**Product**
Battery-powered six-rotor agricultural drone. It carries spraying, spreading and survey units over fields.

**Who needs it**
Our own crop-treatment crews. Two people work from a van on farm tracks, and they repair what breaks at the field's edge.

**Goals**
- Carry 30 kg for 10 minutes on one battery charge.
- Weigh no more than 35 kg with batteries and without the work unit, so that two people can lift it.
- Change batteries in the field without taking off the work unit.
- Replace a damaged rotor unit in the field by hand, with no way of fitting it wrongly.

**Size**
- In flight: at most 2.9 m across the blade tips.
- In the van: the body stands upright within 1.1 x 1.1 m and 0.9 m of height. Loose pieces may travel beside it.

**Must fit**
- Our work units: up to 450 mm tall, hung by four M6 screws on a 250 mm square, with feet 20 mm across.
- Their M12 five-pole plug: 150 W at battery voltage, switched in flight, with flow and level signals.
- Our chargers, for 44.4 V lithium packs.

**Duty and environment**
- Fully loaded touchdown at 1.5 m/s on level ground without lasting damage.
- Outdoor work in drizzle, dust and its own spray.
- Flies programmed lines. Its own currents may turn the magnetic heading by 5 degrees at most.

**Safety**
- Someone beside the aircraft can hold the motors off. The pilot can stop them from a distance.
- On the ground, an open lead to the switch or a lost radio link keeps the motors off. In flight, neither may stop them.
- Remote identification on board.

**Volume and maker**
- 50 a year.
- Built in our small metal and plastics workshop. We can't laminate carbon fibre, but we may buy finished carbon parts.

# The design

**What a full tank asks of each rotor**

At the brief's limits the aircraft takes off at 35 + 30 = 65 kg. Each of six rotors then lifts 65 x 9.81 / 6 = 106 N in hover. For control I want nearly twice that for seconds, so I size every arm for 196 N.

The span limit would allow 36 inch propellers. They would save roughly a tenth of the hover power, but torque for a given thrust grows with diameter. An 810 mm propeller needs about 4 N m at 100 N and 3,200 rpm; a 914 mm one of the same shape needs 4.5. At 106 N the smaller one takes 4.25, too much for a direct-drive motor of 112 x 44 mm that is rated at 4. I specify one with a stack 4 mm longer: 112 x 48 mm and 900 g, rated at 5 N m and 8 at its peak. The larger propeller would ask it for 8.8 at 196 N, so I stay with 810 mm and bought carbon blades. Peak thrust comes near 4,500 rpm, where 8 N m x 471 rad/s = 3.8 kW, inside the motor's 4 kW.

The motors stand 875 mm from the centre and hang under the arms. Above the arm, the 60 mm tube would lie in the fast wash and cover 60 x 405 mm, about 5% of the disc. Below it, thrust also pushes the motor against its seat, so lift passes by pressure and no screw carries it in tension. The price is a blade plane only about 502 mm over the ground.

Flat rotors turn the aircraft only by their reaction torque, 4 N m each in hover. I roll each arm by 4 degrees, alternately left and right, which adds 100 x sin 4° x 0.875 = 6.1 N m and loses 0.2% of the lift. The roll also brings neighbouring rotors together in pairs, where the tips pass with just under 50 mm between them.

**Arms that come off**

Folded up, an arm would stand 650 + 575 = 1,225 mm high, over the van's 900. Folded down, the motors would hang about 209 mm from the centre and leave a tank just under 420 mm of width. A hinge also doesn't let the crew swap a broken arm. So the arms plug in.

A spigot slides 67.5 mm into a socket on two fits, 54 and 62 mm across. The peak moment at the joint is 196 x 0.47 = 92 N m, which the fits carry as a couple of about 1.4 kN. A knurled collar pulls the flange home by hand and clicks against loosening. The key lies 45 degrees to one side of the top for one hand and to the other side for the other, so a wrong-handed arm won't go home. Power and signal mate in the same movement. Socket, spigot and collar are turned from 6061.

The arm is a 60 x 1 mm 6061 tube. At its root it sees 196 x 458 / 2,689 mm³ = 33 MPa. A 40 x 1.5 tube weighs the same and is 2.4 times softer.

In the pod, two milled rings are bonded round the tube. Four posts, 10 x 52 mm, join them to a 4 mm motor plate. The pod itself is only a fairing. At 300 a year, its two halves justify moulds, and I shape them in glass-filled nylon to open along one line. The propeller shakes its mount twice a turn, at 150 Hz at peak speed. I estimate the lowest rocking mode at about 165 Hz, which is close enough to need a test. Once a turn it also shakes the arm, at 53 Hz in loaded hover, and with some 1.7 kg at its end the tube alone bends near 50 Hz, and the give of its root lowers that. The arm's stiffness and the balance limit must be worked out before release.

**A frame inside a skin**

A load-bearing shell would need the laminate we can't make; polycarbonate is some thirty times softer than aluminium. So two laser-cut 2 mm 7075 decks, 66 mm apart, hold six root tubes in split clamps. The two shells and the lid are 1.3 mm polycarbonate, formed over male tools that suit 50 a year, and keep the weather out.

The work unit owns the belly, so the batteries go on top, under the lid. Three packs of 44.4 V and 18 Ah hold 2.4 kWh. Ten minutes at 9 kW takes 1.5 kWh; at the full 65 kg it is nearer 1.7. The packs stand side by side through the upper deck and lift straight out by their handles.

**Landing with that load**

Rigid legs would pass the shock into the decks, so the legs are the spring: two hoops of 20 x 2.5 mm 7075 tube. They rock in rubber bushes 125 mm either side of the middle, with the legs 456 mm out. At 65 kg each leg carries 159 N, and bending is 159 x 331 / 537 mm³ = 98 MPa for each g, with 10.7 mm of sag. At 1.5 m/s, with the rotors still carrying the weight, the peak is 1.5 / √(9.81 x 0.0107) = 4.6 g, or about 450 MPa. 7075-T6 yields near 500; 6061, at 276, would stay bent. The mounts hang on 20 mm posts from 8 mm plates under the root clamps, and the work unit bolts to the same mounts.

**Current, heading and the stop**

9 kW at 44.4 V is about 200 A. Pack and arm leads meet on two copper bars in a closed box under the packs, with M5 terminals reached from above. Twisted pairs run inside the arms to a 120 A controller in each pod, cooled by air that the motor draws in.

A compass under the lid would sit beside those currents. I put it inside one leg of the front hoop, 200 mm over the floor and more than 500 mm from bars and packs. I estimate under 1 degree of error in loaded hover and 3 degrees at 600 A.

A service board gates all motor signals. On the ground the gate opens only with the body switch closed and the pilot's permission present; a dead or unlinked receiver reads as no. Both must hold for a second, and the pilot must then press and release the cut; the press that shuts the gate doesn't count. A second press can open it again, so the autopilot disarms whenever the gate shuts, and no motor turns until the pilot arms it anew. Once airborne, the autopilot holds the gate open if a contact or the link fails. The pilot's cut overrides everything.

**Putting it together and getting back in**

The lower deck takes the gear plates, bus box and battery tray. The root tubes are clamped between the decks, then the shells are bonded round the frame. Hoops and skids follow from below. On each arm the collar goes on before the rings, because it can't pass them. The motor posts set the rings level while their glue is wet. Electronics, propellers, packs and lid come last. Hoops unbolt from outside, and the switch panel comes off with three screws.

**Against the brief**

- 30 kg payload: lifted, with 6 x 196 N against 638 N of weight, a ratio of 1.8. The motor's continuous rating sets its size. My mass budget gives 3.9 N m in hover; at 65 kg it is 4.25, which a motor rated at 4 would miss by 6% and this one, at 5, carries with 15% in hand. The propeller's torque at 106 N and 196 N (7.8 of the peak 8 N m) and the motor's temperature over ten minutes are to be tested; if they ask for a still larger motor, its extra mass counts six times against the 35 kg.
- 10 minutes: about 1.7 of 2.4 kWh at 65 kg, by calculation; to be tested.
- 35 kg: the budget is 30 kg, 17.7 of airframe and 12.3 of packs. The aluminium drawn may bring it to about 34.1, before the arm fuses, so the limit isn't shown to hold. The pieces must be summed and any excess taken out. To be weighed.
- 2.9 m across the tips: met, 2.56 m.
- Van: met, 0.94 x 0.91 m and 0.805 m high.
- Work unit: met. The mounting faces are 562 mm over the floor, for units of 450, and 20 mm feet just clear the neighbouring screw heads.
- Outlet: met, 4 A or about 178 W at 44.4 V, and 150 W down to 37.5; the autopilot switches it, and flow and level come back through it.
- 44.4 V packs: met, 12 cells of 3.7 V. Whether the chargers' plugs fit them is still to be asked.
- Battery change: met with the unit in place; the lid's six fasteners need a coin.
- Arm change by hand and keyed: met.
- Touchdown: a margin of about a tenth on level ground, to be tested, and only while the rotors carry the weight. Cut at contact, they leave 5.7 g and 560 MPa, which bends the hoops: the autopilot must hold thrust until they settle, or they need a stronger tube. A stone under a skid's end could bend the skid.
- Drizzle, dust and spray: to be tested.
- Heading: to be tested.
- Stop functions: provided, to be tested. The switch lies inside the ring of rotors, so the pilot presses and releases the cut only once everyone is clear. With permission alone, one left on, or returning with power or radio, would open the gate beside whoever has just closed the switch.
- Remote identification: met, a beacon under the lid.
- Workshop: the carbon blades are bought. Whether it can mould the pods and bend 7075 tube isn't known; if not, those pieces must be bought too.

Two more weaknesses remain. The arms have no fuses of their own, so a dead short there can take the pack fuses with it, and in flight the aircraft then falls. Each arm needs a fuse at the bus, in a larger box, that carries its peak current and opens before the pack fuses; its rating must be worked out. A landing at 65 kg with one rotor dead must be tested too: the opposite one has to idle for balance, so four carry 638 / 4 = 160 N each. That takes 6.4 N m against a continuous 5, and how long the motors bear it must be worked out first. There is no main contactor either; pulling the pack plugs isolates the aircraft.

The model that follows still lacks the arm fuses. Until they are in and the arm's stiffness and balance limit are worked out, it isn't released to fly at all.

design.py (build123d, millimetres) builds the pieces and their assembly, and ends with product, the parts list, where each made piece names the folder of its shop programs. Its other words: bodies: what moves as one, the first standing still; joins: how the copies of a body hold; joints: a tree, each at 0 in the pose drawn; after: joints that move first; holds_by: the pair that keeps a setting, or hand, or load; stops: copies that meet at the end of a range; followers: pushed along until they touch; cables: drawn only; order: each copy with the way it comes from, and how far; show: about six seconds of the product at work; comes_out: pulls right out; in_place: wound, tied or threaded where it sits; carries: the load of its use; yearly: how many are made in a year; spec: the ratings, loads, sizes and flows of such a product; turn: leaves its place by turning; drives: what moves each axis; tools: tool points with their payload; balances: it walks, flies, swims or balances. Part 1 of 4:

FILE: design.py
"""Six-rotor agricultural aircraft: shell body, six plug-in arms, propellers under the pods, hoop landing gear."""

import functools
import math

from build123d import *
from build123d.topology import SkipClean


# ---------------------------------------------------------------- axes
ARM_Z = 650  # arm axes over the floor; heights in the body count from here
MOTOR_R = 875
ARM_ANGLES = [240, 180, 120, 60, 0, 300]  # rotors 1 to 6, clockwise from the nose (-y)
HANDS = [1, -1, 1, -1, 1, -1]  # 1 turns anticlockwise, seen from above
CANT = 4  # each arm is rolled so that its thrust adds to its yaw torque
PHASES = [86, 89, 92, 90, 92, 92]
GLUE = 0.1  # bond line
LEAD = 0.5  # lead-in chamfer
M3_CLEAR, M4_CLEAR, M6_CLEAR = 3.4, 4.5, 6.6
TAP_DRILL, POST_THREAD = {3: 2.5, 4: 3.3, 6: 5}, 2.5  # a post is tapped so many diameters deep
TAPPING_PILOT = 2.3  # for a 2.9 screw in sintered nylon
PIN_D, PIN_L, PIN_HOLE = 3, 8, 3.1  # ISO 2338; one is set in each bonded round seat, to clock it and keep it in place

# ---------------------------------------------------------------- shells and lid
SKIN = 1.3
HULL = [  # height, radius between two arms, radius along an arm
    (-90, 110, 120), (-83, 175, 191), (-75, 204, 222), (-63, 223, 241), (-38, 231, 248), (0, 234, 247),
    (30, 229, 238), (58, 218, 222), (82, 202, 202), (100, 180, 180), (114, 146, 146)]
BELLY_Z, CROWN_Z = -74, 90
STUB_D, STUB_ROOT_D, STUB_END, STUB_BLEND = 63, 75, 373, 88
LID_R, LID_Z, LID_TOP, LID_SKIRT, LID_LEAN = 203, 83, 155, 14, 18
LID_SHOULDER, LID_FLAT = 33, 100  # how far the crown carries on the skirt's line, and the top's
LID_STUD_Z, LID_GAP = 91.5, 1
STUD_D, STUD_L, STUD_NECK, STUD_CAM_L, STUD_WIRE, STUD_WIRE_AT = 4, 8.5, 3, 3.5, 1, 6  # captive, self-ejecting quarter-turn fasteners
CUP_D, CUP_H, CUP_FLOOR, CUP_HOLE, CUP_BARB, CUP_REACH, STUD_HEAD_H = 10, 2.7, (1, 1.5), 7, 0.3, 2.5, 1.8
STUD_EJECT = CUP_FLOOR[0] + STUD_L - STUD_CAM_L  # until its cam meets the cup's floor; its tip is then 1.6 clear of the rim
RECEPTACLE_D, RECEPTACLE_FLANGE_D, RECEPTACLE_AT, RECEPTACLE_END = 7, 9, 8, 10
COAMING_Z, COAMING_ROUND, OPENING_D = 105, 6, 366
GASKET_T, GASKET_BAND, GASKET_FOOT, GASKET_LIP = 2.8, (95.2, 100.5), 0.8, 0.6
NUT_BLOCK_W, NUT_BLOCK_T, PEG_D, PEG_PITCH, RIM_PLAY = 26, 5, 4, 17, 0.5
STRIP_L, STRIP_H, STRIP_T, SEAM_GAP = 150, 20, 4, 0.15

# ---------------------------------------------------------------- inner frame
TUBE_D, TUBE_WALL = 60, 1
ROOT_START = 165
CLAMP_AT, CLAMP_W, CLAMP_H, CLAMP_T, CLAMP_BOLTS = (171, 223), 77, 33, 8, 68
CLAMP_BORE = TUBE_D + 2 * GLUE
DECK_T, DECK_FLAT, DECK_LOBE, DECK_LOBE_W = 2, 208, 231, 82
DECK_TOP = CLAMP_H + DECK_T
DECK_WINDOW = 32
POWER_WAY, SIGNAL_WAY = 147, 152  # where the arms' cables turn down and up
FRONT_WAYS = [(-36, -115), (34, -115)]
SIDE_WAY, COMPASS_WAY, CLIPS = (100, -114), (-100, -114), [(x, y) for x in (-156, 156) for y in (-60, 60)]
LOOM_Z, BILGE_Z = 62, -68.5
DRAINS, VENTS = [(-140, 55), (140, 55)], [(-140, -55), (140, -55)]
GROMMET_HOLE, GROMMET_SLOT, GROMMET_LIP = (12, 12), (16, 30), 1.5
SMALL_PORT, POST_PORT, COMPASS_PORT = 6.5, 23, 10.2
VENT_PORT, VENT_BORE = 16, 12  # the two vents under the belly
CLINCH_HOLE, STANDOFF_D = {4: 5.4, 5: 6.4}, 4.2  # self-clinching nuts and M3 standoff, hardened stainless in the decks' alloy
PANEL_Y, PANEL_Z, PANEL_TILT, PANEL_X = 237.5, -52.5, 15, 20  # stop switch and work socket, on the tail's flank, clear of the work unit
PANEL_SIZE, PANEL_T, PANEL_SCREWS = (92, 32), 2, [(-39, 0), (0, 0), (39, 0)]
PANEL_PORT, PANEL_SPIGOT, PANEL_POCKET = 19.5, (19, 16, 11), (23, 6.2)  # spigot: outside, bore, depth; pocket: across, depth
PANEL_HEAD_D, PANEL_THREAD, PANEL_FLAT, PANEL_NECK, PANEL_PLUG = 17, 12, 5.25, 15, (10, 8)
NOSE_D, NOSE_L = 7, 4  # of the small plugs on the panel's and the compass's leads
FOAM_T, FOAM_FREE = 0.7, 1  # the gaskets of panel and pod caps are squeezed by 30%

# ---------------------------------------------------------------- packs and power bus
PACK_W, PACK_L, PACK_H, PACK_ROUND, PACK_PITCH = 85, 200, 125, 5, 91
HANDLE_W, HANDLE_L, HANDLE_H, HANDLE_T = 20, 84, 24, 3
TRAY_T, TRAY_LIP, TRAY_BEND, TRAY_PLAY, TRAY_FLARE, TRAY_FLARE_ANGLE = 1, 12, 1, 1, 10, 30
TRAY_W, TRAY_OPENING = 2 * PACK_PITCH + PACK_W, (212, 76)
TRAY_SCREWS = [(x, y) for x in (-120, 120) for y in (-16, 16)]
PAD_W, PAD_T, PAD_Y = 16, 4, 90
PACK_Z = -CLAMP_H + TRAY_T + PAD_T
STRAP_W, STRAP_T, STRAP_Y = 25, 1.2, 57
JACK_X, JACK_Y, JACK_W, JACK_L, JACK_SCREWS, JACK_POLES = (-36, 0, 36), 150, 16, 28, 36, 12
JACK_BOTTOM, JACK_TOP, PLUG_H = 15, 49, 18
SHROUD_WALL, SHROUD_DEPTH, SHROUD_KEY, POLE_D, POLE_L = 1.5, 16, 4, 6, 11
BUS_L, BUS_W, BUS_T, BUS_Y, BUS_SCREW_X = 180, 20, 2, 22, 27
BUS_Z = {1: -65, -1: -48.5}  # undersides: plus lies low at the rear, minus high at the front, so that their leads cross clear
SIDE_TERMINAL, FRONT_TERMINAL, REAR_TERMINAL, PACK_TERMINAL, FEED_TERMINAL = 82, 67, 52, 15, 38.5
LUG_W, LUG_T, LUG_NECK, LUG_L, LUG_LIFT = 10, 1.2, 9, 24, 0.3
BARRELS = {"Pack lug": 8.5, "Arm lug": 7, "Feed lug": 4.5}
BOX_L, BOX_W, BOX_WALL, BOX_BOTTOM, BOX_TOP, BOX_SHELF = 187, 71, 1.5, -71.5, -37.2, -54
BOX_FLOOR = BOX_BOTTOM + BOX_WALL
BOX_EARS, COVER_SCREWS = [(x, y) for x in (-101, 101) for y in (-31, 31)], [(-29, 0), (29, 0)]
SENSOR_Y, SENSOR_W, SENSOR_T, SENSOR_H, SENSOR_PITCH = 78, 34, 14, 19, 7
FEED_POLES = 5
FUSE_AT, FUSE = (FEED_TERMINAL, -58), (12, 32, 14)

# ---------------------------------------------------------------- avionics, ahead of the packs
BOARD_Y, BOARD_L, BOARD_W, BOARD_T, BOARD_CORNER, STANDOFF_H = -148, 140, 56, 1.6, 2, 10
BOARD_Z = CLAMP_H + STANDOFF_H
BOARD_HOLES = [(x, y) for x in (-45, 45) for y in (-22, 22)]
BOARD_ROW, RISER_X = 18, 52  # plugs along the rear edge, and under the slots of the avionics deck
BOARD_PLUGS = {
    "work": (-27, BOARD_ROW), "sensor": (-6, BOARD_ROW), "switch": (7, BOARD_ROW), "supply": (28, BOARD_ROW),
    "signals": (-RISER_X, 0), "power a": (RISER_X, 11.5), "power b": (RISER_X, 0), "cut": (RISER_X, -12.5)}
HUB_PLUGS = [(-65, -10), (-65, 0), (-65, 10), (65, 10), (65, 0), (65, -10)]  # rotors 1 to 6
BRIDGE_POST_D, BRIDGE_POST_WALL, BRIDGE_POST_L = 6, 1, 38
BRIDGE_Z, BRIDGE_T, BRIDGE_LIP = BOARD_Z + BOARD_T + BRIDGE_POST_L, 1.5, 10
BRIDGE_TOP = BRIDGE_Z + BRIDGE_T
BRIDGE_EDGE, BRIDGE_HALF, BRIDGE_R, RISER_SLOT = -104.5, 132, 181, (10, 34)  # it passes the hatch
PILOT_Y, PILOT_TRAY, PILOT = -144, (72, 66), (72, 48, 16)
DAMPERS, DAMPER_D, DAMPER_H = [(x, PILOT_Y + y) for x in (-30, 30) for y in (-28, 28)], 9, 12
PILOT_Z = BRIDGE_TOP + DAMPER_H + BRIDGE_T
GNSS_AT, GNSS_D, GNSS_H = (-84, -131), 46, 14
RADIO_AT, RADIO = (84, -126), (48, 36, 14)
RECEIVER_AT, RECEIVER = (71, -154), (24, 16, 10)
WHIP_D, WHIP_L = 8, 24  # the plastic lid lets the radio through
BEACON_AT, BEACON = (-119, -116), (20, 16, 10)

# ---------------------------------------------------------------- arm coupling, along the arm from the stub's end
COLLAR_D, COLLAR_END, FLANGE_T = 74, 63, 10
THREAD_D, THREAD_PITCH, THREAD_START, MOUTH, RELIEF = 68, 1.5, 17, 32, 4
TAIL_D, REGISTER_D, FIT, SLEEVE, TAIL_END = 54, 62, 0.07, 44, -35.5  # the fit is before the spigot's hard coat
SLEEVE_D = TUBE_D - 2 * TUBE_WALL - 3 * GLUE
CARRIER_D, CARRIER_T, CARRIER_STOP_D, CARRIER_STOP = 51, 6, 48, 2
CONNECTOR, CONNECTOR_POLES, CONNECTOR_FLANGE, CONNECTOR_SCREWS = (14, 30, 22), 16, (30, 36, 2), 23
CONNECTOR_NOSE, CONNECTOR_PINS = 8, 10  # from the mating face to the flange, and to the pins' tips
JACK_SEAT = CARRIER_STOP - SLEEVE
JACK_FACE = JACK_SEAT + CARRIER_T + CONNECTOR_FLANGE[2] + CONNECTOR_NOSE
PLUG_FACE = JACK_FACE + 0.5  # apart, so that the collar never loads them
PLUG_SEAT = PLUG_FACE + CONNECTOR_NOSE + CONNECTOR_FLANGE[2] + CARRIER_T
SPIGOT_FLANGE_D, SPIGOT_FLANGE_T, REGISTER_L, SPIGOT_BORE, LAND_D, LAND_L = 65.5, 4, 15, 55, 61, 8
FLANGE_END = MOUTH + SPIGOT_FLANGE_T
TUBE_START = FLANGE_END + LAND_L
SOCKET_PIN_Z, CARRIER_PIN_Z, TUBE_PIN_Z = JACK_SEAT + CARRIER_T / 2, PLUG_SEAT - CARRIER_T / 2, TUBE_START + 10
KEY_D, KEY_L, KEY_Z, KEY_SLOT, KEY_DEPTH = 4, 8, 21, 4.1, 15  # the key enters 3.5 before the plug's pins
KEY_HOLE, KEY_ANGLE = KEY_D - 0.01, 45  # the hard coat closes the hole further
SEAL_CORD, SEAL_GAP, SEAL_GROOVE, SEAL_D, SEAL_Z = 2, 1.7, 2.65, 58, 9  # a greased radial gland, squeezed 15%, that nothing turns on
COLLAR_GAP, COLLAR_LIP, COLLAR_LIP_D, COLLAR_SKIRT_D = 1.6, 9, 61.6, 70
PLUNGER_Z, PLUNGER_D, PLUNGER_L, BALL_D, BALL_OUT = FLANGE_END + 4, 4, 6, 2.5, 0.4
DETENT_D, DETENT_DEPTH, DETENTS = 1.8, 0.6, 72
SPANNER_HOLE, SPANNER_DEPTH = 4, 3  # for a pin spanner
GRIP_BAND = (24, 50)  # knurled between these two grooves

# ---------------------------------------------------------------- pod and motor, from where arm and rotor axes cross
POD_R, POD_TOP, POD_BOTTOM = 73, 40, -92
POD = {  # radius and height, above and below the seam
    1: [(POD_R, 0), (72.1, 22), (70.5, POD_TOP), (68, 60)], -1: [(POD_R, 0), (71.9, -26), (68.7, -55), (55, POD_BOTTOM)]}
NECK = [(-136, 31.6, 31.6), (-112, 32.2, 33.5), (-90, 33.5, 40), (-70, 37, 52), (-45, 43, 72)]  # x, half width, depth under the arm's axis
NECK_H, NECK_BLEND, NECK_MOUTH = 31.6, 10, -135
POD_WALL, POD_FLOOR, POD_OPENING, POD_PLAY, DRAFT = 2, 3, 99, 0.6, 1
TUBE_END, SEAT_END, POD_BORE, LIP_H, LIP_FROM = 37, -60, TUBE_D + 3 * GLUE, 2, -45
INLET_X, INLET, INLET_PITCH = -86, (36, 10), 13  # three air slots under the neck
MOTOR_POST_X, MOTOR_POST_Y, MOTOR_POST_D = 23, 37, 10  # four, beside the tube, so that a key reaches their screws from above
TUBE_RING_R, TUBE_RING_L, TUBE_RING_FOOT, TUBE_RING_EAR, TUBE_RING_BLEND = 33, 10, -36, 11, 5.5  # two are bonded round the arm tube
BUNG_X, BUNG_T, SIGNAL_Y = -45, 4, 15
CAP_D, CAP_T = 137.5, 1.5
CAP_LAND, CAP_GASKET_T, CAP_GASKET_FREE = 4, FOAM_T, FOAM_FREE
PLATE_D, PLATE_T, PLATE_SCREW_R, PLATE_SCREW_ANGLES, PLATE_EAR_D = 110, 4, 50, (70, 110, 250, 290), 12
PLATE_WASHER_T = 0.8  # ISO 7089 M4
PLATE_PAD_D, PLATE_PAD_H = 10, 0.8  # on these pads the tips of the M4 x 8 stay 0.6 short of the motor
PLATE_SEAT = PLATE_T + POD_FLOOR + PLATE_PAD_H
MOTOR_D, MOTOR_H, MOTOR_SCREW_CIRCLE, OUTLET_Y, OUTLET = 112, 48, 50, 44, (22, 8)
WINDOW_R, WINDOW, WINDOW_ANGLES = 42, (16, 26, 5), (30, 150, 210, 270, 330)  # in line in the motor's base and its plate
SLOTS, MAGNETS, STATOR_D, STATOR_BORE, STACK = 36, 42, 100, 60, (-10, -30)
BEARING, BEARING_AT = (15, 28, 7), (-11, -35)  # 6902
ESC, ESC_EAR, ESC_SCREWS, ESC_SPACER = (40, 64, 14), 4.5, [(x, y) for x in (-14.5, 14.5) for y in (-26.5, 26.5)], 8
FIN_T, FIN_H, FIN_PITCH, FINS = 1.2, 22, 5, 13
ESC_Z = POD_BOTTOM + PLATE_T + ESC_SPACER

# ---------------------------------------------------------------- propeller
PROP_D, BLADE_BOLT, ROOT_R, ROOT_T, ROOT_L = 810, 34, 13, 8, 18
BLADE = [  # radius, leading edge, trailing edge, thickness, pitch angle
    (48, 12.5, -12.5, 7.4, 0), (62, 13, -14, 7, 4), (78, 16, -19, 6.2, 12), (95, 19, -27, 5.4, 17), (113, 21, -37, 4.6, 19),
    (132, 22, -45, 4.4, 19), (152, 22, -45, 4.4, 18), (180, 21, -42, 4.3, 15.5), (220, 19.5, -37, 4.1, 13),
    (265, 17.5, -31, 3.8, 11), (310, 16, -25, 3.4, 9.5), (357, 14, -19, 3, 8), (PROP_D / 2, 12, -13, 2.4, 8)]
BLADE_EDGE, CAMBER = 0.6, 0.03
HUB_T, HUB_BOSS_D, HUB_PLATE_T, HUB_SCREW_CIRCLE, PILOT_D, PILOT_H = 4, 32, 3, 23, 10, 3
WASHER_D, WASHER_T, PIVOT_D, BUSH_D, BUSH_BORE = 24, 0.5, 10, 9.8, 6.1
WAVE_D, WAVE_BORE, WAVE_T, WAVE_GAP = 20, 10.5, 0.5, 0.7  # DIN 137 M10 presses in a gap of 0.5 to 0.9
BUSH_L = ROOT_T + 2 * WASHER_T + WAVE_GAP
HUB_H = HUB_T + BUSH_L

# ---------------------------------------------------------------- landing gear
LEG_D, LEG_WALL, TRACK, HOOP_Y, HOOP_Z, HOOP_BEND = 20, 2.5, 912, 185, -92, 265  # 7075 tube: springs back from a loaded touchdown at 1.7 m/s
SKID_Z, SKID_L, SKID_WALL, FOOT_D, FOOT_L, FOOT_END = 14, 898, 1, 28, 48, 6
TEE_W, TEE_H, TEE_DEPTH, TEE_BORE = 24, 40, 27, LEG_D + GLUE
LEG_BOLT = TEE_DEPTH / 2  # from the end of the leg
# Each hoop rocks in two rubber bushes, so that its own middle span carries the legs' bending and the mounts take force alone
HOOP_BUSH_D, HOOP_BUSH_FLANGE, MOUNT_BORE = 28, (32, 5), 27.2  # its wall is squeezed by 10%
MOUNT_X, MOUNT_W, MOUNT_R, MOUNT_ARM, MOUNT_BLEND = 125, 20, 17, 13, 5.5
UNIT_Y, MOUNT_POST_Y = 125, (108, 157)  # work unit: four M6 on a 250 square
GEAR_PLATE_T, GEAR_PLATE_LUG, GEAR_PLATE_STEM, GEAR_PLATE_ROUND = 8, 7, 12, 6.5  # its edge from the clamp bolts and from the tapped holes
GEAR_PLATE_Z, MOUNT_TOP = -DECK_TOP - GEAR_PLATE_T, HOOP_Z + MOUNT_R
BELLY_POST_D, BELLY_POST_L = 20, GEAR_PLATE_Z - MOUNT_TOP
BELLY_POSTS = [(a * MOUNT_X, b * y) for a in (-1, 1) for b in (-1, 1) for y in MOUNT_POST_Y]
COMPASS_D, COMPASS_L, COMPASS_Z = 14, 50, 200  # inside the front hoop's leg, over 500 from the bus and the packs
COMPASS_X, COMPASS_SOCKET_Y, COMPASS_PLUG, LEAD_HOLE = -60, -150, (9, 8), 7  # its lead leaves the hoop on the neutral axis
COMPASS_THREAD, COMPASS_SOCKET_SIZE = 10, (15, 2, 8)  # head across, head high, neck

BASE = (Align.CENTER, Align.CENTER, Align.MIN)
TOP = (Align.CENTER, Align.CENTER, Align.MAX)


def tan(degrees):
    return math.tan(math.radians(degrees))


def cos(degrees):
    return math.cos(math.radians(degrees))


def polar(radius, degrees):
    return radius * cos(degrees), radius * cos(degrees - 90)


def half_section(*points):
    """The (radius, height) outline of a round piece, ready to revolve."""
    with BuildSketch(Plane.XZ) as sketch:
        Polygon(*points, align=None)
    return sketch.sketch


def inset(points, wall):
    """A rising (radius, height) curve moved inward by a wall."""
    out = []
    for k, (r, z) in enumerate(points):
        (r0, z0), (r1, z1) = points[max(k - 1, 0)], points[min(k + 1, len(points) - 1)]
        normal = Vector(z1 - z0, r0 - r1).normalized() * wall
        out.append((r - normal.X, z - normal.Y))
    return out


# ================================================================ shells and lid
def skirt_r(z, depth=0):
    """Radius of the lid's skirt, or of a cone that lies a depth inside it."""
    return LID_R - (z - LID_Z) * tan(LID_LEAN) - depth / cos(LID_LEAN)


LID_STUD = Pos(skirt_r(LID_STUD_Z), 0, LID_STUD_Z) * Rot(0, 90 - LID_LEAN, 0)  # z points out of the skirt
COAMING_DEPTH = SKIN + GASKET_T
NUT_BLOCK_DEPTH = COAMING_DEPTH + SKIN + 2 * GLUE
PEGS = [LID_STUD * Pos(0, side * PEG_PITCH / 2, 0) for side in (-1, 1)]
RIM_HOLES = {RECEPTACLE_D + RIM_PLAY: [LID_STUD], PEG_D + RIM_PLAY: PEGS}


@functools.cache
def hull(wall=0.0):
    """The body, or the room a wall inside it: round at the lid, six-sided at the belly, blended into six stubs."""
    with BuildPart() as body:
        for (flat, z), (_, between, along) in zip(inset([(r, z) for z, r, _ in HULL], wall), HULL):
            points = [Vector(flat + (along - between) * (k % 2), 0).rotate(Axis.Z, 30 + 30 * k) for k in range(12)]
            ways = [Vector(-p.Y, p.X) * math.radians(30) for p in points]
            with BuildSketch(Plane.XY.offset(z)):
                add(Face(Wire([Edge.make_spline(points, ways, periodic=True, parameters=list(range(13)), scale=False)])))
        loft()
        with PolarLocations(ROOT_START, 6):
            Cone(STUB_ROOT_D / 2 - wall, STUB_D / 2 - wall, STUB_END - ROOT_START, rotation=(0, 90, 0), align=BASE)
        fillet([e for e in body.edges().filter_by(GeomType.BSPLINE) if e.is_closed and e.length < 4 * STUB_D], STUB_BLEND + wall)
        split(bisect_by=Plane.XY.offset(CROWN_Z - wall), keep=Keep.BOTTOM)
        split(bisect_by=Plane.XY.offset(BELLY_Z + wall), keep=Keep.TOP)
    return body.part


def coaming(wall=0.0):
    """The raised rim that the lid goes over."""
    low, top, depth = LID_Z - 5, COAMING_Z - wall, COAMING_DEPTH + wall
    with BuildPart() as rim:
        revolve(half_section((0, low), (skirt_r(low, depth), low), (skirt_r(top, depth), top), (0, top)))
        fillet(rim.edges().filter_by(GeomType.CIRCLE).sort_by(Axis.Z)[-1], COAMING_ROUND - wall)
    return rim.part


def half_body(keep, wall=0.0):
    body = (hull(wall) + coaming(wall)).solid()
    if keep == Keep.TOP:
        foot = [e for e in body.edges() if LID_Z < (e @ 0.5).Z < CROWN_Z and e.length > LID_R]
        body = body.fillet(COAMING_ROUND + wall, foot)
    return body.split(Plane.XY.offset(SEAM_GAP / 2 if keep == Keep.TOP else -SEAM_GAP / 2), keep)


def half_skin(keep):
    """The outside and the inside of one half, closed by the rim at the seam and at the stubs' ends."""
    def is_cut(face):
        return face.geom_type == GeomType.PLANE and abs(face.center().Z) < STUB_D / 2
    outside, inside = half_body(keep).faces(), half_body(keep, SKIN).faces()
    rim = [part for face in outside.filter_by(is_cut) for part in face.cut(*inside.filter_by(is_cut)).faces()]
    return Solid(Shell([face for face in outside + inside if not is_cut(face)] + rim))


def make_upper_shell():
    with BuildPart() as shell:
        add(half_skin(Keep.TOP))
        with Locations((0, 0, COAMING_Z)):
            Cylinder(OPENING_D / 2, 4 * SKIN, mode=Mode.SUBTRACT)
        for d, places in RIM_HOLES.items():
            with PolarLocations(0, 6), Locations(*places), Locations((0, 0, -COAMING_DEPTH)):
                Cylinder(d / 2, 4 * SKIN, mode=Mode.SUBTRACT)
    return shell.part


BELLY_PORTS = {SMALL_PORT: DRAINS, VENT_PORT: VENTS, POST_PORT: BELLY_POSTS, COMPASS_PORT: [(COMPASS_X, COMPASS_SOCKET_Y)]}
PANEL = Pos(0, PANEL_Y, PANEL_Z) * Rot(-90 - PANEL_TILT, 0, 0)  # z points out of the flank
PANEL_SPOTS = [(PANEL_X, 0), (-PANEL_X, 0)]  # switch, socket
PANEL_FACE = PANEL * Pos(0, 0, FOAM_T + PANEL_T)
PANEL_UNITS = [PANEL_FACE * Pos(spot) for spot in PANEL_SPOTS]
PANEL_DEPTH, PANEL_STOP_D = 2 * PANEL_SPIGOT[2], 7


def make_lower_shell():
    skin = half_skin(Keep.BOTTOM)
    with SkipClean(), BuildPart() as shell:  # the two sides of each blend stay faces of their own
        add(skin, clean=False)
        with BuildSketch(Plane.XY.offset(BELLY_Z)):
            for d, places in BELLY_PORTS.items():
                with Locations(*places):
                    Circle(d / 2)
        extrude(amount=2 * SKIN, both=True, clean=False, mode=Mode.SUBTRACT)
        with BuildSketch(Plane(PANEL)):
            with Locations(*PANEL_SPOTS):
                Circle(PANEL_PORT / 2)
        extrude(amount=-PANEL_DEPTH, clean=False, mode=Mode.SUBTRACT)
    return shell.part


def make_panel_block():
    """Bonded on the flank, located by a spigot in each port: a flat seat for the panel, with a pocket for each nut."""
    (spigot, bore, reach), (pocket, pocket_depth) = PANEL_SPIGOT, PANEL_POCKET
    with BuildPart() as block:
        with BuildSketch(Plane(PANEL)):
            SlotOverall(*PANEL_SIZE)
        extrude(amount=-PANEL_DEPTH)
        add(Pos(0, 2 * GLUE, -GLUE) * hull(), mode=Mode.SUBTRACT)
        with Locations(PANEL), Locations(*PANEL_SPOTS):
            Cylinder(spigot / 2, reach, align=TOP)
            Cylinder(bore / 2, reach, align=TOP, mode=Mode.SUBTRACT)
            Cylinder(pocket / 2, pocket_depth, align=TOP, mode=Mode.SUBTRACT)
        with Locations(PANEL * Pos(0, 0, FOAM_T)), Locations(*PANEL_SCREWS):
            Cylinder(PANEL_STOP_D / 2, FOAM_T, align=TOP)
            Cylinder(2, 5.5, align=TOP, mode=Mode.SUBTRACT)  # M3 heat-set insert
    return block.part


def flatted(play=0.0):
    """The section of the switch's and the socket's neck, or of its hole: the flat keeps it from turning."""
    with BuildSketch() as section:
        Circle(PANEL_THREAD / 2 + play)
        with Locations((0, PANEL_FLAT + play)):
            Rectangle(PANEL_THREAD, PANEL_THREAD, align=(Align.CENTER, Align.MIN), mode=Mode.SUBTRACT)
    return section.sketch


def make_panel_plate():
    """Three screws free it from outside; it comes away with switch, socket and their nuts, on the slack of their leads."""
    with BuildPart() as part:
        with BuildSketch():
            SlotOverall(*PANEL_SIZE)
            with Locations(*PANEL_SPOTS):
                add(flatted(0.15), mode=Mode.SUBTRACT)
            with Locations(*PANEL_SCREWS):
                Circle(M3_CLEAR / 2, mode=Mode.SUBTRACT)
        extrude(amount=PANEL_T)
    return part.part


def make_panel_gasket():
    """Closed-cell foam at its free thickness; the block's three bosses stop the panel."""
    with BuildPart() as gasket:
        with BuildSketch():
            SlotOverall(*PANEL_SIZE)
            with Locations(*PANEL_SPOTS):
                Circle(PANEL_POCKET[0] / 2, mode=Mode.SUBTRACT)
            with Locations(*PANEL_SCREWS):
                Circle(PANEL_STOP_D / 2 + 0.2, mode=Mode.SUBTRACT)
        extrude(amount=FOAM_FREE)
    return gasket.part


def belly_plug(port, bore, below):
    """A rubber piece that snaps into a port of the belly."""
    with BuildPart() as plug:
        Cylinder(port / 2, SKIN, align=BASE)
        with Locations((0, 0, SKIN)):
            Cylinder(port / 2 + 1, 1, align=BASE)
        Cylinder(port / 2 + 1, below, align=TOP)
        Hole(bore / 2)
    return plug.part


def make_drain_valve():
    """A duckbill: water runs out, spray doesn't get in."""
    with BuildPart() as valve:
        add(belly_plug(SMALL_PORT, 3.5, 1))
        with BuildSketch(Plane.XY.offset(-1)):
            Circle(SMALL_PORT / 2)
        with BuildSketch(Plane.XY.offset(-8)):
            Ellipse(SMALL_PORT / 2, 0.6)
        loft()
    return valve.part


def make_vent():
    """A water-repellent mesh keeps spray out and lets the whole body breathe, so that the barometer feels the air outside. It is drawn as a disc"""
    with BuildPart() as vent:
        add(belly_plug(VENT_PORT, VENT_BORE, 3))
        with Locations((0, 0, -2)):
            Cylinder(VENT_PORT / 2, 0.6)
    return vent.part


def make_seam_strip():
    """Backs the butt seam of the shells between two stubs; drawn at the tail."""
    with BuildPart() as strip:
        with Locations((0, DECK_FLAT, 0)):
            Box(STRIP_L, STRIP_L, STRIP_H)
        add(hull(SKIN + 2 * GLUE), mode=Mode.INTERSECT)
        add(hull(SKIN + 2 * GLUE + STRIP_T), mode=Mode.SUBTRACT)
    return strip.part


def dome(wall=0.0, below=0.0):
    low, knee = LID_Z - below, LID_Z + LID_SKIRT
    shoulder = knee + LID_SHOULDER - 0.7 * wall
    with BuildPart() as body:
        with BuildSketch(Plane.XZ):
            with BuildLine():
                top = Bezier((skirt_r(knee, wall), knee), (skirt_r(shoulder, wall), shoulder), (LID_FLAT, LID_TOP - wall), (0, LID_TOP - wall))
                Polyline(top @ 1, (0, low), (skirt_r(low, wall), low), top @ 0)
            make_face()
        revolve()
    return body.part


def make_lid():
    with BuildPart() as lid:
        add(dome(0, -LID_GAP))
        add(dome(SKIN, 1), mode=Mode.SUBTRACT)
        with PolarLocations(0, 6), Locations(LID_STUD):
            Cylinder(CUP_HOLE / 2, 4 * SKIN, mode=Mode.SUBTRACT)
    return lid.part


def make_lid_gasket():
    """A flocked lip, drawn as the lid bends it; the lid slides down over it with about 30 N. It lies above the studs, so no hole passes it."""
    (low, top), foot, tip = GASKET_BAND, COAMING_DEPTH - GASKET_FOOT, SKIN - 0.2
    outline = [
        (low, COAMING_DEPTH), (top, COAMING_DEPTH), (top, foot), (low + GASKET_LIP, tip), (low, tip + GASKET_LIP / 2),
        (top - 2 * GASKET_LIP, foot), (low, foot)]
    with BuildPart() as gasket:
        revolve(half_section(*[(skirt_r(z, depth), z) for z, depth in outline]))
    return gasket.part


def make_nut_block():
    """Bonded inside the rim; its two pegs stand through and back the lid on both sides of a stud, which leaves upward between them."""
    low, top = LID_Z - 2, GASKET_BAND[0] + 3
    inner = skirt_r(top, NUT_BLOCK_DEPTH + NUT_BLOCK_T)
    with BuildPart() as block:
        revolve(half_section((inner, low), (skirt_r(low, NUT_BLOCK_DEPTH), low), (skirt_r(top, NUT_BLOCK_DEPTH), top), (inner, top)))
        with Locations((LID_R, 0, low)):
            Box(LID_R, NUT_BLOCK_W, LID_R, mode=Mode.INTERSECT)
        with Locations(*PEGS), Locations((0, 0, -SKIN - 3 * GLUE)):
            Cylinder(PEG_D / 2, NUT_BLOCK_DEPTH, align=TOP)
        with Locations(LID_STUD):
            Cylinder(RECEPTACLE_D / 2 + GLUE, RECEPTACLE_END, align=TOP, mode=Mode.SUBTRACT)
        with Locations(LID_STUD * Pos(0, 0, -RECEPTACLE_AT)):
            Cylinder(RECEPTACLE_FLANGE_D / 2 + GLUE, STUD_L, align=TOP, mode=Mode.SUBTRACT)
    return block.part


def make_stud_cup():
    """Snaps into the lid for good on four barbed fingers; its floor is closed round the stud's neck and keeps the stud."""
    neck, bore, (under, over), catch = CUP_HOLE / 2 - 0.05, STUD_D / 2 + 0.1, CUP_FLOOR, -SKIN - GLUE
    with BuildPart() as cup:
        revolve(half_section(
            (neck - 0.4, -CUP_REACH), (neck - 0.1, -CUP_REACH), (CUP_HOLE / 2 + CUP_BARB, catch), (neck, catch), (neck, 0), (CUP_D / 2, 0),
            (CUP_D / 2, CUP_H), (CUP_D / 2 - 1, CUP_H), (CUP_D / 2 - 1, over), (STUD_NECK / 2 + 0.1, over), (STUD_NECK / 2 + 0.1, under),
            (bore, under), (bore, 0), (neck - 0.4, 0)))
        with PolarLocations(0, 2, angular_range=180):
            Box(CUP_D, 1.5, CUP_REACH, align=TOP, mode=Mode.SUBTRACT)
    return cup.part


def make_stud_spring():
    """Conical, so that it closes nearly flat; 10 long when free, it throws the released stud out with 6 N and holds it out with 2 N."""
    wide, narrow, wire = CUP_D / 2 - 1.1, STUD_NECK / 2 + 0.1, 0.5
    with BuildPart() as spring:
        revolve(half_section((wide - wire, CUP_FLOOR[1]), (wide, CUP_FLOOR[1]), (narrow + wire, CUP_H), (narrow, CUP_H)))
    return spring.part


def make_lid_stud():
    """A coin turns it a quarter, and its cam slot draws it on to the receptacle's spring wire; turned back, it springs clear of the rim."""
    slot, top, shoulder = STUD_WIRE + 0.1, CUP_H + STUD_HEAD_H, STUD_CAM_L - STUD_L
    with BuildPart() as stud:
        revolve(half_section(
            (0, -STUD_L), (STUD_D / 2 - 0.8, -STUD_L), (STUD_D / 2, 1.2 - STUD_L), (STUD_D / 2, shoulder), (STUD_NECK / 2, shoulder),
            (STUD_NECK / 2, CUP_H), (CUP_D / 2, CUP_H), (CUP_D / 2, CUP_H + 0.7), (CUP_D / 2 - 1.5, top), (0, top)))
        with Locations((0, 0, top)):
            Box(2 * CUP_D, 1.8, 1.2, align=TOP, mode=Mode.SUBTRACT)
        with Locations((0, 0, -STUD_WIRE_AT)):
            Box(2 * STUD_D, slot, STUD_L, align=TOP, mode=Mode.SUBTRACT)
        with BuildSketch(Plane.XY.offset(-STUD_WIRE_AT - STUD_WIRE / 2)):
            with PolarLocations(0, 2), Locations((-slot / 2, -slot / 2)):
                Rectangle(STUD_D, STUD_D, align=(Align.MIN, Align.MIN))
        extrude(amount=slot, mode=Mode.SUBTRACT)
    return stud.part


def make_lid_receptacle():
    """Its funnel lies flush with the rim, and its flange bears on the back of the block."""
    bore, mouth = STUD_D / 2 + 0.05, -COAMING_DEPTH
    with BuildPart() as receptacle:
        revolve(half_section(
            (bore, -RECEPTACLE_END), (RECEPTACLE_FLANGE_D / 2, -RECEPTACLE_END), (RECEPTACLE_FLANGE_D / 2, -RECEPTACLE_AT), (RECEPTACLE_D / 2, -RECEPTACLE_AT),
            (RECEPTACLE_D / 2, mouth), (bore + 0.9, mouth), (bore, mouth - 0.9)))
        with Locations((0, 0, -STUD_WIRE_AT)):
            Cylinder(STUD_WIRE / 2, RECEPTACLE_D - 1, rotation=(90, 0, 0))
    return receptacle.part


# ================================================================ inner frame
def tube(d, wall, length):
    with BuildPart() as part:
        with BuildSketch():
            Circle(d / 2)
            Circle(d / 2 - wall, mode=Mode.SUBTRACT)
        extrude(amount=length)
    return part.part


THROUGH_WAYS = [*FRONT_WAYS, SIDE_WAY, COMPASS_WAY]
SIGNAL_WAYS = [polar(SIGNAL_WAY, angle) for angle in ARM_ANGLES]
POWER_WAYS = [Rot(0, 0, angle) * Pos(POWER_WAY, 0) for angle in ARM_ANGLES] + [Pos(x, JACK_Y - 2) for x in JACK_X]


def cable_way(width, length, corner=None, grow=0.0):
    """A round hole, a slot or a window in a deck."""
    with BuildSketch() as opening:
        if corner:
            RectangleRounded(width + 2 * grow, length + 2 * grow, corner + grow)
        elif length > width:
            SlotOverall(length + 2 * grow, width + 2 * grow, rotation=90)
        else:
            Circle(width / 2 + grow)
    return opening.sketch


def grommet(size):
    with BuildPart() as ring:
        extrude(cable_way(*size), amount=DECK_T)
        for z in (-GROMMET_LIP, DECK_T):
            extrude(Pos(0, 0, z) * cable_way(*size, grow=GROMMET_LIP), amount=GROMMET_LIP)
        extrude(cable_way(*size, grow=-GROMMET_LIP), amount=2 * DECK_T, both=True, mode=Mode.SUBTRACT)
    return ring.part


def make_cable_clip():
    """Holds the signal leads clear of the packs and the bolt heads."""
    height = LOOM_Z - DECK_TOP
    with BuildPart() as clip:
        Box(16, 16, 1.5, align=BASE)
        Cylinder(2, height - 4, align=BASE)
        with BuildSketch(Plane.XZ):
            with Locations((0, height)):
                SlotOverall(17, 9)
                SlotOverall(14, 6, mode=Mode.SUBTRACT)
        extrude(amount=2.5, both=True)
    return clip.part


def deck_outline():
    """What both decks share: six lobes, the clamp bolts, a window over each root tube and the cable ways."""
    with BuildSketch() as deck:
        RegularPolygon(DECK_FLAT, 6, major_radius=False)
        Circle(DECK_LOBE, mode=Mode.INTERSECT)
        with PolarLocations(DECK_LOBE / 2, 6):
            Rectangle(DECK_LOBE, DECK_LOBE_W)
        fillet(deck.vertices(), 5)
        with PolarLocations(0, 6), Locations(*[(x, y * CLAMP_BOLTS / 2) for x in CLAMP_AT for y in (-1, 1)]):
            Circle(M4_CLEAR / 2, mode=Mode.SUBTRACT)
        with PolarLocations(sum(CLAMP_AT) / 2, 6):
            RectangleRounded(DECK_WINDOW, DECK_WINDOW, 8, mode=Mode.SUBTRACT)
        with Locations(*THROUGH_WAYS):
            Circle(GROMMET_HOLE[0] / 2, mode=Mode.SUBTRACT)
    return deck.sketch


STANDOFFS = [(x, BOARD_Y + y) for x, y in BOARD_HOLES]
PACK_WAY = (TRAY_W + 10, PACK_L + 8, 6)


def make_upper_deck():
    with BuildPart() as deck:
        with BuildSketch():
            add(deck_outline())
            RectangleRounded(*PACK_WAY, mode=Mode.SUBTRACT)  # the packs stand through it
            with Locations(*SIGNAL_WAYS):
                Circle(GROMMET_HOLE[0] / 2, mode=Mode.SUBTRACT)
            with Locations(*[(x, JACK_Y) for x in JACK_X]):
                RectangleRounded(JACK_W + 0.6, JACK_L + 0.6, 1, mode=Mode.SUBTRACT)
                with GridLocations(0, JACK_SCREWS, 1, 2):
                    Circle(M3_CLEAR / 2, mode=Mode.SUBTRACT)
            with Locations(*STANDOFFS):
                Circle(STANDOFF_D / 2, mode=Mode.SUBTRACT)
        extrude(amount=DECK_T)
    return deck.part


def deck_window():
    """The straps pass its corners, and the bus box opens upward through its middle."""
    with BuildSketch() as window:
        Rectangle(BOX_L + 3, 2 * STRAP_Y)
        with GridLocations(0, 2 * STRAP_Y + 12, 1, 2):
            Rectangle(TRAY_W + 10, 2 * STRAP_W)
        fillet(window.vertices(), 4)
    return window.sketch


def make_lower_deck():
    with BuildPart() as deck:
        with BuildSketch():
            add(deck_outline())
            add(deck_window(), mode=Mode.SUBTRACT)
            with Locations(*POWER_WAYS):
                SlotOverall(*GROMMET_SLOT[::-1], rotation=90, mode=Mode.SUBTRACT)
            with Locations(*BELLY_POSTS):
                Circle(M6_CLEAR / 2 + 0.2, mode=Mode.SUBTRACT)  # room for the tips of the post screws
            with Locations(*TRAY_SCREWS):
                Circle(CLINCH_HOLE[4] / 2, mode=Mode.SUBTRACT)
            with Locations(*BOX_EARS):
                Circle(M3_CLEAR / 2, mode=Mode.SUBTRACT)
        extrude(amount=DECK_T)
    return deck.part


def clamp_outline():
    with BuildSketch() as outline:
        Rectangle(CLAMP_W, CLAMP_H, align=(Align.CENTER, Align.MIN))
        Circle(CLAMP_BORE / 2, mode=Mode.SUBTRACT)
    return outline.sketch


def make_root_clamp():
    """One half; the bolts draw two face to face round a bond line, so the thin tube isn't crushed. The deck lies on +y."""
    with BuildPart() as clamp:
        extrude(clamp_outline(), amount=CLAMP_T / 2, both=True)
        with Locations(Plane.XZ.offset(-CLAMP_H)), GridLocations(CLAMP_BOLTS, 0, 2, 1):
            Hole(M4_CLEAR / 2)
        with Locations(Plane.XZ.offset(-CLAMP_H)):
            Hole(PIN_HOLE / 2)
    return clamp.part


def radial(angle, radius, z):
    """A place on a round piece; its z points outward."""
    return Rot(0, 0, angle) * Pos(radius, 0, z) * Rot(0, 90, 0)


ROOT_TUBE_L = STUB_END - ROOT_START
ROOT_TUBE_HOLES = [  # the socket's pin, and the clamp's dowel for either hand: that one sets the cant
    radial(0, TUBE_D / 2, ROOT_TUBE_L + SOCKET_PIN_Z),
    *[radial(180 + hand * (KEY_ANGLE + CANT), TUBE_D / 2, CLAMP_AT[1] - ROOT_START) for hand in (1, -1)]]


def make_root_tube():
    with BuildPart() as root:
        add(tube(TUBE_D, TUBE_WALL, ROOT_TUBE_L))
        with Locations(*ROOT_TUBE_HOLES):
            Hole(PIN_HOLE / 2, 3 * TUBE_WALL)
    return root.part


def post(d, length, thread):
    """A round spacer, tapped from both ends."""
    depth = POST_THREAD * thread
    with BuildPart() as part:
        revolve(half_section((0, 0), (d / 2 - LEAD, 0), (d / 2, LEAD), (d / 2, length - LEAD), (d / 2 - LEAD, length), (0, length)))
        with Locations(Pos(0, 0, length), Rot(180, 0, 0)):
            Cylinder(thread / 2, depth, align=TOP, mode=Mode.SUBTRACT)
            Cylinder(TAP_DRILL[thread] / 2, depth + thread, align=TOP, mode=Mode.SUBTRACT)
    return part.part


GEAR_ARM = 60  # the plate is drawn under this arm, and turned over for the other hand
GEAR_BOLTS = [tuple(Vector(x, side * CLAMP_BOLTS / 2).rotate(Axis.Z, GEAR_ARM))[:2] for x, side in ((CLAMP_AT[0], -1), (CLAMP_AT[1], -1), (CLAMP_AT[1], 1))]
GEAR_HOLES = [(MOUNT_X, y) for y in MOUNT_POST_Y]


def gear_plate_blank():
    """A stem over both posts and the inner clamp's end, and a bar along the outer clamp."""
    (inner_x, _), (_, low), (_, high) = GEAR_BOLTS[0], *GEAR_HOLES
    left, right, half = inner_x - GEAR_PLATE_LUG, MOUNT_X + GEAR_PLATE_STEM, CLAMP_BOLTS / 2 + GEAR_PLATE_LUG
    bar = [Vector(CLAMP_AT[1] + a * GEAR_PLATE_LUG, b * half).rotate(Axis.Z, GEAR_ARM) for a, b in ((1, -1), (1, 1), (-1, 1))]
    armpit = (left, bar[-1].Y - (left - bar[-1].X) * tan(90 - GEAR_ARM))
    with BuildSketch() as blank:
        Polygon((left, low - GEAR_PLATE_STEM), (right, low - GEAR_PLATE_STEM), (right, high), *bar, armpit, align=None)
        fillet(blank.vertices(), GEAR_PLATE_ROUND)
    return blank.sketch


def make_gear_plate():
    """A hard point, bonded under the deck and held by three clamp bolts: it leads a mount's load straight into both root clamps."""
    with BuildPart() as part:
        extrude(gear_plate_blank(), amount=GEAR_PLATE_T / 2, both=True)
        with Locations(*GEAR_BOLTS):
            Hole(M4_CLEAR / 2)
        with Locations(*GEAR_HOLES):
            Hole(3)  # M6
    return part.part


def make_belly_post():
    """A plain spacer: its screw comes from outside, and with that out it draws down through its grommet."""
    with BuildPart() as part:
        add(tube(BELLY_POST_D, (BELLY_POST_D - M6_CLEAR) / 2, BELLY_POST_L))
        chamfer(part.edges().filter_by(GeomType.CIRCLE).group_by(SortBy.RADIUS)[-1], LEAD)
    return part.part


def make_bridge_post():
    return tube(BRIDGE_POST_D, BRIDGE_POST_WALL, BRIDGE_POST_L)


# ================================================================ packs and power bus
def tray_openings():
    with BuildSketch() as openings:
        RectangleRounded(*TRAY_OPENING, 4)  # over the bus box
        with GridLocations(PACK_PITCH, 2 * STRAP_Y, 2, 2):
            RectangleRounded(PACK_PITCH - PACK_W, STRAP_W + 3, 1)
        with Locations(*TRAY_SCREWS):
            Circle(M4_CLEAR / 2)
    return openings.sketch


def make_battery_tray():
    """Its two lips are the packs' end stops; they flare out past the upper deck's window and lead a pack in."""
    outside, slope, across = PACK_L / 2 + TRAY_PLAY + TRAY_T, Vector(polar(1, 90 - TRAY_FLARE_ANGLE)), Vector(polar(TRAY_T, 180 - TRAY_FLARE_ANGLE))
    knee = Vector(outside, TRAY_LIP)
    tip, inner_knee = knee + slope * TRAY_FLARE, knee + (-TRAY_T, TRAY_T * tan(TRAY_FLARE_ANGLE / 2))
    heel, inner_heel = Vector(outside, 0), Vector(outside - TRAY_T, TRAY_T)
    with BuildPart() as tray:
        with BuildSketch(Plane.YZ) as section:
            Polygon((0, 0), heel, knee, tip, tip + across, inner_knee, inner_heel, (0, TRAY_T), align=None)
            for corner, radius in ((heel, TRAY_BEND + TRAY_T), (inner_heel, TRAY_BEND), (knee, TRAY_BEND), (inner_knee, TRAY_BEND + TRAY_T)):
                fillet(section.vertices().sort_by_distance(corner)[0], radius)
            mirror(about=Plane.YZ)
        extrude(amount=TRAY_W / 2, both=True)
        extrude(tray_openings(), amount=TRAY_T, mode=Mode.SUBTRACT)
    return tray.part


def plate(length, width, thickness, corner):
    with BuildPart() as part:
        with BuildSketch():
            RectangleRounded(length, width, corner)
        extrude(amount=thickness)
    return part.part


def make_battery_pad():
    return plate(TRAY_W - 4, PAD_W, PAD_T, 3)


def make_pack():
    with BuildPart() as pack:
        Box(PACK_W, PACK_L, PACK_H, align=BASE)
        fillet(pack.edges().filter_by(Axis.Y), PACK_ROUND)
        with BuildSketch(Plane.YZ):  # carrying handle
            with Locations((0, PACK_H)):
                RectangleRounded(HANDLE_L, 2 * HANDLE_H, 12)
                RectangleRounded(HANDLE_L - 2 * HANDLE_T, 2 * (HANDLE_H - HANDLE_T), 12 - HANDLE_T, mode=Mode.SUBTRACT)
        extrude(amount=HANDLE_W / 2, both=True)
    return pack.part


def make_strap():
    """Round a pack and under the tray."""
    height = PACK_H + PAD_T + TRAY_T
    with BuildPart() as strap:
        for grow, mode in ((STRAP_T, Mode.ADD), (0, Mode.SUBTRACT)):
            with BuildSketch(Plane.XZ) as loop:
                with Locations((0, height / 2)):
                    Rectangle(PACK_W + 2 * grow, height + 2 * grow)
                fillet(loop.vertices().group_by(Axis.Y)[-1], PACK_ROUND + grow)
            extrude(amount=STRAP_W / 2, both=True, mode=mode)
    return strap.part


def shroud_outline(play=0.0):
    """Two corners are cut off at the minus end, so that the plug goes in one way only."""
    with BuildSketch() as outline:
        Rectangle(JACK_W - 2 * SHROUD_WALL - play, JACK_L - 2 * SHROUD_WALL - play)
        chamfer(outline.vertices().group_by(Axis.Y)[0], SHROUD_KEY)
    return outline.sketch


def make_pack_jack():
    """The aircraft's half: its pins, live once another pack is in, end 5 below the rim of a keyed shroud."""
    with BuildPart() as jack:
        with BuildSketch(Plane.XY.offset(JACK_BOTTOM)):
            RectangleRounded(JACK_W, JACK_L, 2)
        extrude(amount=JACK_TOP - JACK_BOTTOM)
        with BuildSketch(Plane.XY.offset(CLAMP_H)):
            RectangleRounded(JACK_W + 4, JACK_SCREWS + 8, 3)
            with GridLocations(0, JACK_SCREWS, 1, 2):
                Circle(1.5, mode=Mode.SUBTRACT)
        extrude(amount=-6)
        extrude(Pos(0, 0, JACK_TOP) * shroud_outline(), amount=-SHROUD_DEPTH, mode=Mode.SUBTRACT)
        with Locations((0, 0, JACK_TOP - SHROUD_DEPTH)), GridLocations(0, JACK_POLES, 1, 2):
            Cylinder(POLE_D / 2, POLE_L, align=BASE)
    return jack.part


def make_pack_plug():
    """The pack's half: two sockets that lie deep in a keyed nose, so that no live metal shows."""
    nose = SHROUD_DEPTH - 0.5
    with BuildPart() as plug:
        add(plate(JACK_W, JACK_L, PLUG_H, 3))
        extrude(shroud_outline(0.2), amount=-nose)
        chamfer(plug.edges().group_by(Axis.Z)[0], LEAD)
        with Locations((0, 0, -nose)), GridLocations(0, JACK_POLES, 1, 2):
            Cylinder(POLE_D / 2, POLE_L + 1, align=BASE, mode=Mode.SUBTRACT)
    return plug.part

def arm_drop(k, pole):
    """Where a lead of arm k comes down through the lower deck."""
    return Vector(POWER_WAY, pole * CONNECTOR_POLES / 2).rotate(Axis.Z, ARM_ANGLES[k])


def terminal(pole, x, aim):
    """A lug's place on the plus (1) or minus (-1) bar; its x points along its lead."""
    return Pos(x, pole * BUS_Y, BUS_Z[pole] + BUS_T) * Rot(0, 0, math.degrees(math.atan2(aim[1] - pole * BUS_Y, aim[0] - x)))


def arm_terminal(k, pole):
    drop = arm_drop(k, pole)
    x = SIDE_TERMINAL if ARM_ANGLES[k] % 180 == 0 else FRONT_TERMINAL if drop.Y < 0 else REAR_TERMINAL
    return terminal(pole, math.copysign(x, drop.X), tuple(drop))


def pack_aim(k, pole):
    """The plus leads gather in the current sensor; the minus leads run straight to their jacks."""
    return ((k - 1) * SENSOR_PITCH, SENSOR_Y - SENSOR_T) if pole > 0 else (JACK_X[k], JACK_Y - JACK_POLES / 2)


POLES = (1, -1)
TERMINALS = {
    "Arm lug": [arm_terminal(k, pole) for pole in POLES for k in range(6)],
    "Pack lug": [terminal(pole, (k - 1) * PACK_TERMINAL, pack_aim(k, pole)) for pole in POLES for k in range(3)],
    "Feed lug": [terminal(pole, FEED_TERMINAL, FUSE_AT) for pole in POLES]}
ALL_TERMINALS = [place for places in TERMINALS.values() for place in places]
BUS_HOLES = sorted((place.position.X, 0) for place in ALL_TERMINALS if place.position.Y > 0)
BUS_SCREWS = [(-BUS_SCREW_X, 0), (BUS_SCREW_X, 0)]


def barrel_z(kind):
    return LUG_LIFT + BARRELS[kind] / 2


def lug(kind):
    """A crimped ring lug for M5, its barrel in a shrink sleeve."""
    with BuildPart() as part:
        with BuildSketch():
            Circle(LUG_W / 2)
            Rectangle(LUG_NECK + 3, 0.8 * BARRELS[kind], align=(Align.MIN, Align.CENTER))
            Circle(2.65, mode=Mode.SUBTRACT)
        extrude(amount=LUG_T)
        with Locations((LUG_NECK, 0, barrel_z(kind))):
            Cylinder(BARRELS[kind] / 2, LUG_L - LUG_NECK, rotation=(0, 90, 0), align=BASE)
    return part.part


def make_bus_bar():
    with BuildPart() as bar:
        with BuildSketch():
            RectangleRounded(BUS_L, BUS_W, 3)
            with Locations(*BUS_HOLES):
                Circle(CLINCH_HOLE[5] / 2, mode=Mode.SUBTRACT)
            with Locations(*BUS_SCREWS):
                Circle(M3_CLEAR / 2, mode=Mode.SUBTRACT)
        extrude(amount=BUS_T)
    return bar.part


def make_bus_box():
    """Shuts both bars in. The lugs come in through its walls, which keep them from turning; it carries the current sensor and the feed fuse."""
    inside, ear_h = BOX_L - 2 * BOX_WALL, 8
    with BuildPart() as box:
        with BuildSketch(Plane.XY.offset(BOX_BOTTOM)):
            RectangleRounded(BOX_L, BOX_W, 3)
            Rectangle(SENSOR_W + 4, SENSOR_Y + SENSOR_T / 2 + 2, align=(Align.CENTER, Align.MIN))
            with Locations((FUSE_AT[0], 0)):
                Rectangle(FUSE[0] + 4, FUSE[1] / 2 + 2 - FUSE_AT[1], align=(Align.CENTER, Align.MAX))
        extrude(amount=BOX_WALL)
        with BuildSketch(Plane.XY.offset(BOX_FLOOR)):
            RectangleRounded(BOX_L, BOX_W, 3)
            RectangleRounded(inside, BOX_W - 2 * BOX_WALL, 3 - BOX_WALL, mode=Mode.SUBTRACT)
        extrude(amount=BOX_TOP - BOX_FLOOR)
        for pole, bottom in ((1, BOX_FLOOR), (-1, BOX_SHELF)):  # a seat for each bar, with pockets for its nuts
            with Locations((0, pole * BUS_Y, BUS_Z[pole])):
                Box(inside + BOX_WALL, BUS_W - 4, BUS_Z[pole] - bottom, align=TOP)
                with Locations(*BUS_HOLES):
                    Cylinder(5.25, 3.8, align=TOP, mode=Mode.SUBTRACT)
                with Locations(*BUS_SCREWS):
                    Cylinder(2, 4.7, align=TOP, mode=Mode.SUBTRACT)  # M3 heat-set insert
        with Locations(*[(x, -BOX_W / 2 + 0.5, BUS_Z[-1]) for x in (-BUS_SCREW_X, BUS_SCREW_X)]):
            Box(6, 7, BUS_Z[-1] - BOX_FLOOR, align=(Align.CENTER, Align.MIN, Align.MAX))
        with Locations(*[(x, y, BOX_TOP) for x, y in COVER_SCREWS]):
            Cylinder(3.5, BOX_TOP - BOX_FLOOR, align=TOP)
            Cylinder(TAPPING_PILOT / 2, 10, align=TOP, mode=Mode.SUBTRACT)
        for x, y in BOX_EARS:
            with Locations((x, y, -DECK_TOP)):
                Cylinder(4.5, ear_h, align=TOP)
                with Locations((-math.copysign(4, x), 0, BOX_TOP + DECK_TOP)):
                    Box(8, 6, ear_h, align=TOP)
                Cylinder(2, 5.5, align=TOP, mode=Mode.SUBTRACT)  # M3 heat-set insert
        for place in ALL_TERMINALS:  # windows for the plus lugs, notches for the minus lugs
            height = 9.5 if place.position.Y > 0 else BOX_TOP - place.position.Z
            with Locations(place * Pos(0, 0, -0.4)):
                Box(BOX_W, LUG_W + 0.8, height + (place.position.Y < 0) - 0.3, align=(Align.MIN, Align.CENTER, Align.MIN), mode=Mode.SUBTRACT)
    return box.part


def make_bus_cover():
    """Comes off upward through the tray, once the packs are out, and bares every terminal."""
    with BuildPart() as cover:
        add(plate(BOX_L, BOX_W, BOX_WALL, 3))
        with Locations(*COVER_SCREWS):
            Hole(M3_CLEAR / 2)
    return cover.part


def make_current_sensor():
    with BuildPart() as sensor:
        add(plate(SENSOR_W, SENSOR_T, SENSOR_H, 2))
        with BuildSketch(Plane.XZ):
            with Locations((0, BUS_Z[1] + BUS_T + barrel_z("Pack lug") - BOX_FLOOR)):
                SlotOverall(26, 10)
        extrude(amount=SENSOR_T, both=True, mode=Mode.SUBTRACT)
    return sensor.part


# ================================================================ avionics
BRIDGE_FLOOR = BRIDGE_EDGE - 2 * BRIDGE_T  # where the lip's bend begins


def bridge_floor():
    with BuildSketch() as floor:
        with Locations((0, BRIDGE_FLOOR)):
            Rectangle(2 * BRIDGE_HALF, BRIDGE_R, align=(Align.CENTER, Align.MAX))
        Circle(BRIDGE_R, mode=Mode.INTERSECT)
        with Locations((0, PILOT_Y)):
            RectangleRounded(60, 36, 8, mode=Mode.SUBTRACT)
        with Locations((-RISER_X, BOARD_Y), (RISER_X, BOARD_Y)):
            SlotOverall(*RISER_SLOT[::-1], rotation=90, mode=Mode.SUBTRACT)
        with Locations(*DAMPERS, *STANDOFFS):
            Circle(M3_CLEAR / 2, mode=Mode.SUBTRACT)
    return floor.sketch


def make_avionics_deck():
    """A shelf over the service board, so that all three packs lift straight out; its lip stiffens it and fends them off."""
    with BuildPart() as deck:
        with BuildSketch(Plane.YZ):
            with Locations((BRIDGE_FLOOR, 2 * BRIDGE_T)):
                Circle(2 * BRIDGE_T)
                Circle(BRIDGE_T, mode=Mode.SUBTRACT)
                Rectangle(BRIDGE_LIP, BRIDGE_LIP, align=(Align.MIN, Align.MAX), mode=Mode.INTERSECT)
            with Locations((BRIDGE_EDGE, 2 * BRIDGE_T)):
                Rectangle(BRIDGE_T, BRIDGE_LIP - 2 * BRIDGE_T, align=(Align.MAX, Align.MIN))
        extrude(amount=BRIDGE_HALF, both=True)
        extrude(bridge_floor(), amount=BRIDGE_T)
    return deck.part


def make_autopilot_tray():
    with BuildPart() as tray:
        with BuildSketch():
            with Locations((0, PILOT_Y)):
                RectangleRounded(*PILOT_TRAY, 5)
            with Locations(*DAMPERS):
                Circle(M3_CLEAR / 2, mode=Mode.SUBTRACT)
        extrude(amount=BRIDGE_T)
    return tray.part


def make_damper():
    with BuildPart() as damper:
        Cylinder(DAMPER_D / 2, DAMPER_H, align=BASE)
        with Locations(Pos(0, 0, DAMPER_H), Rot(180, 0, 0)):
            Cylinder(1.5, 5.2, align=TOP, mode=Mode.SUBTRACT)
    return damper.part


def module(size):
    """A cased electronic unit."""
    with BuildPart() as case:
        add(plate(*size, 3))
        chamfer(case.edges().group_by(Axis.Z)[-1], 1)
    return case.part


def radio(size):
    with BuildPart() as unit:
        add(module(size))
        with Locations((0, size[1] / 2 - WHIP_D, size[2])):
            Cylinder(WHIP_D / 2, WHIP_L, align=BASE)
        fillet(unit.edges().sort_by(Axis.Z)[-1], 3)
    return unit.part


def make_gnss():
    with BuildPart() as puck:
        Cylinder(GNSS_D / 2, GNSS_H, align=BASE)
        fillet(puck.edges().sort_by(Axis.Z)[-1], 4)
    return puck.part


def make_service_board():
    with BuildPart() as board:
        with BuildSketch():
            RectangleRounded(BOARD_L, BOARD_W, BOARD_CORNER)
            with Locations(*BOARD_HOLES):
                Circle(1.6, mode=Mode.SUBTRACT)
        extrude(amount=BOARD_T)
    return board.part


def panel_unit(outside):
    """A switch or socket with a sealing ring under its head, on a threaded neck along -z that ends in a keyed socket for its lead."""
    with BuildPart() as unit:
        Cylinder(PANEL_HEAD_D / 2, outside, align=BASE)
        fillet(unit.edges().sort_by(Axis.Z)[-1], outside / 3)
        extrude(flatted(), amount=-PANEL_NECK)
        extrude(Pos(0, 0, -PANEL_NECK) * plug_nose(), amount=NOSE_L + 0.5, mode=Mode.SUBTRACT)
    return unit.part


def plug_nose():
    with BuildSketch() as nose:
        Circle(NOSE_D / 2)
        with Locations((0, NOSE_D / 2)):
            Rectangle(1.5, 2, mode=Mode.SUBTRACT)  # keyway
    return nose.sketch


def lead_plug(d, length):
    """A keyed, latching plug; its nose points along +z."""
    with BuildPart() as plug:
        Cylinder(d / 2, length, align=TOP)
        chamfer(plug.edges().sort_by(Axis.Z)[0], 1)
        extrude(plug_nose(), amount=NOSE_L)
    return plug.part
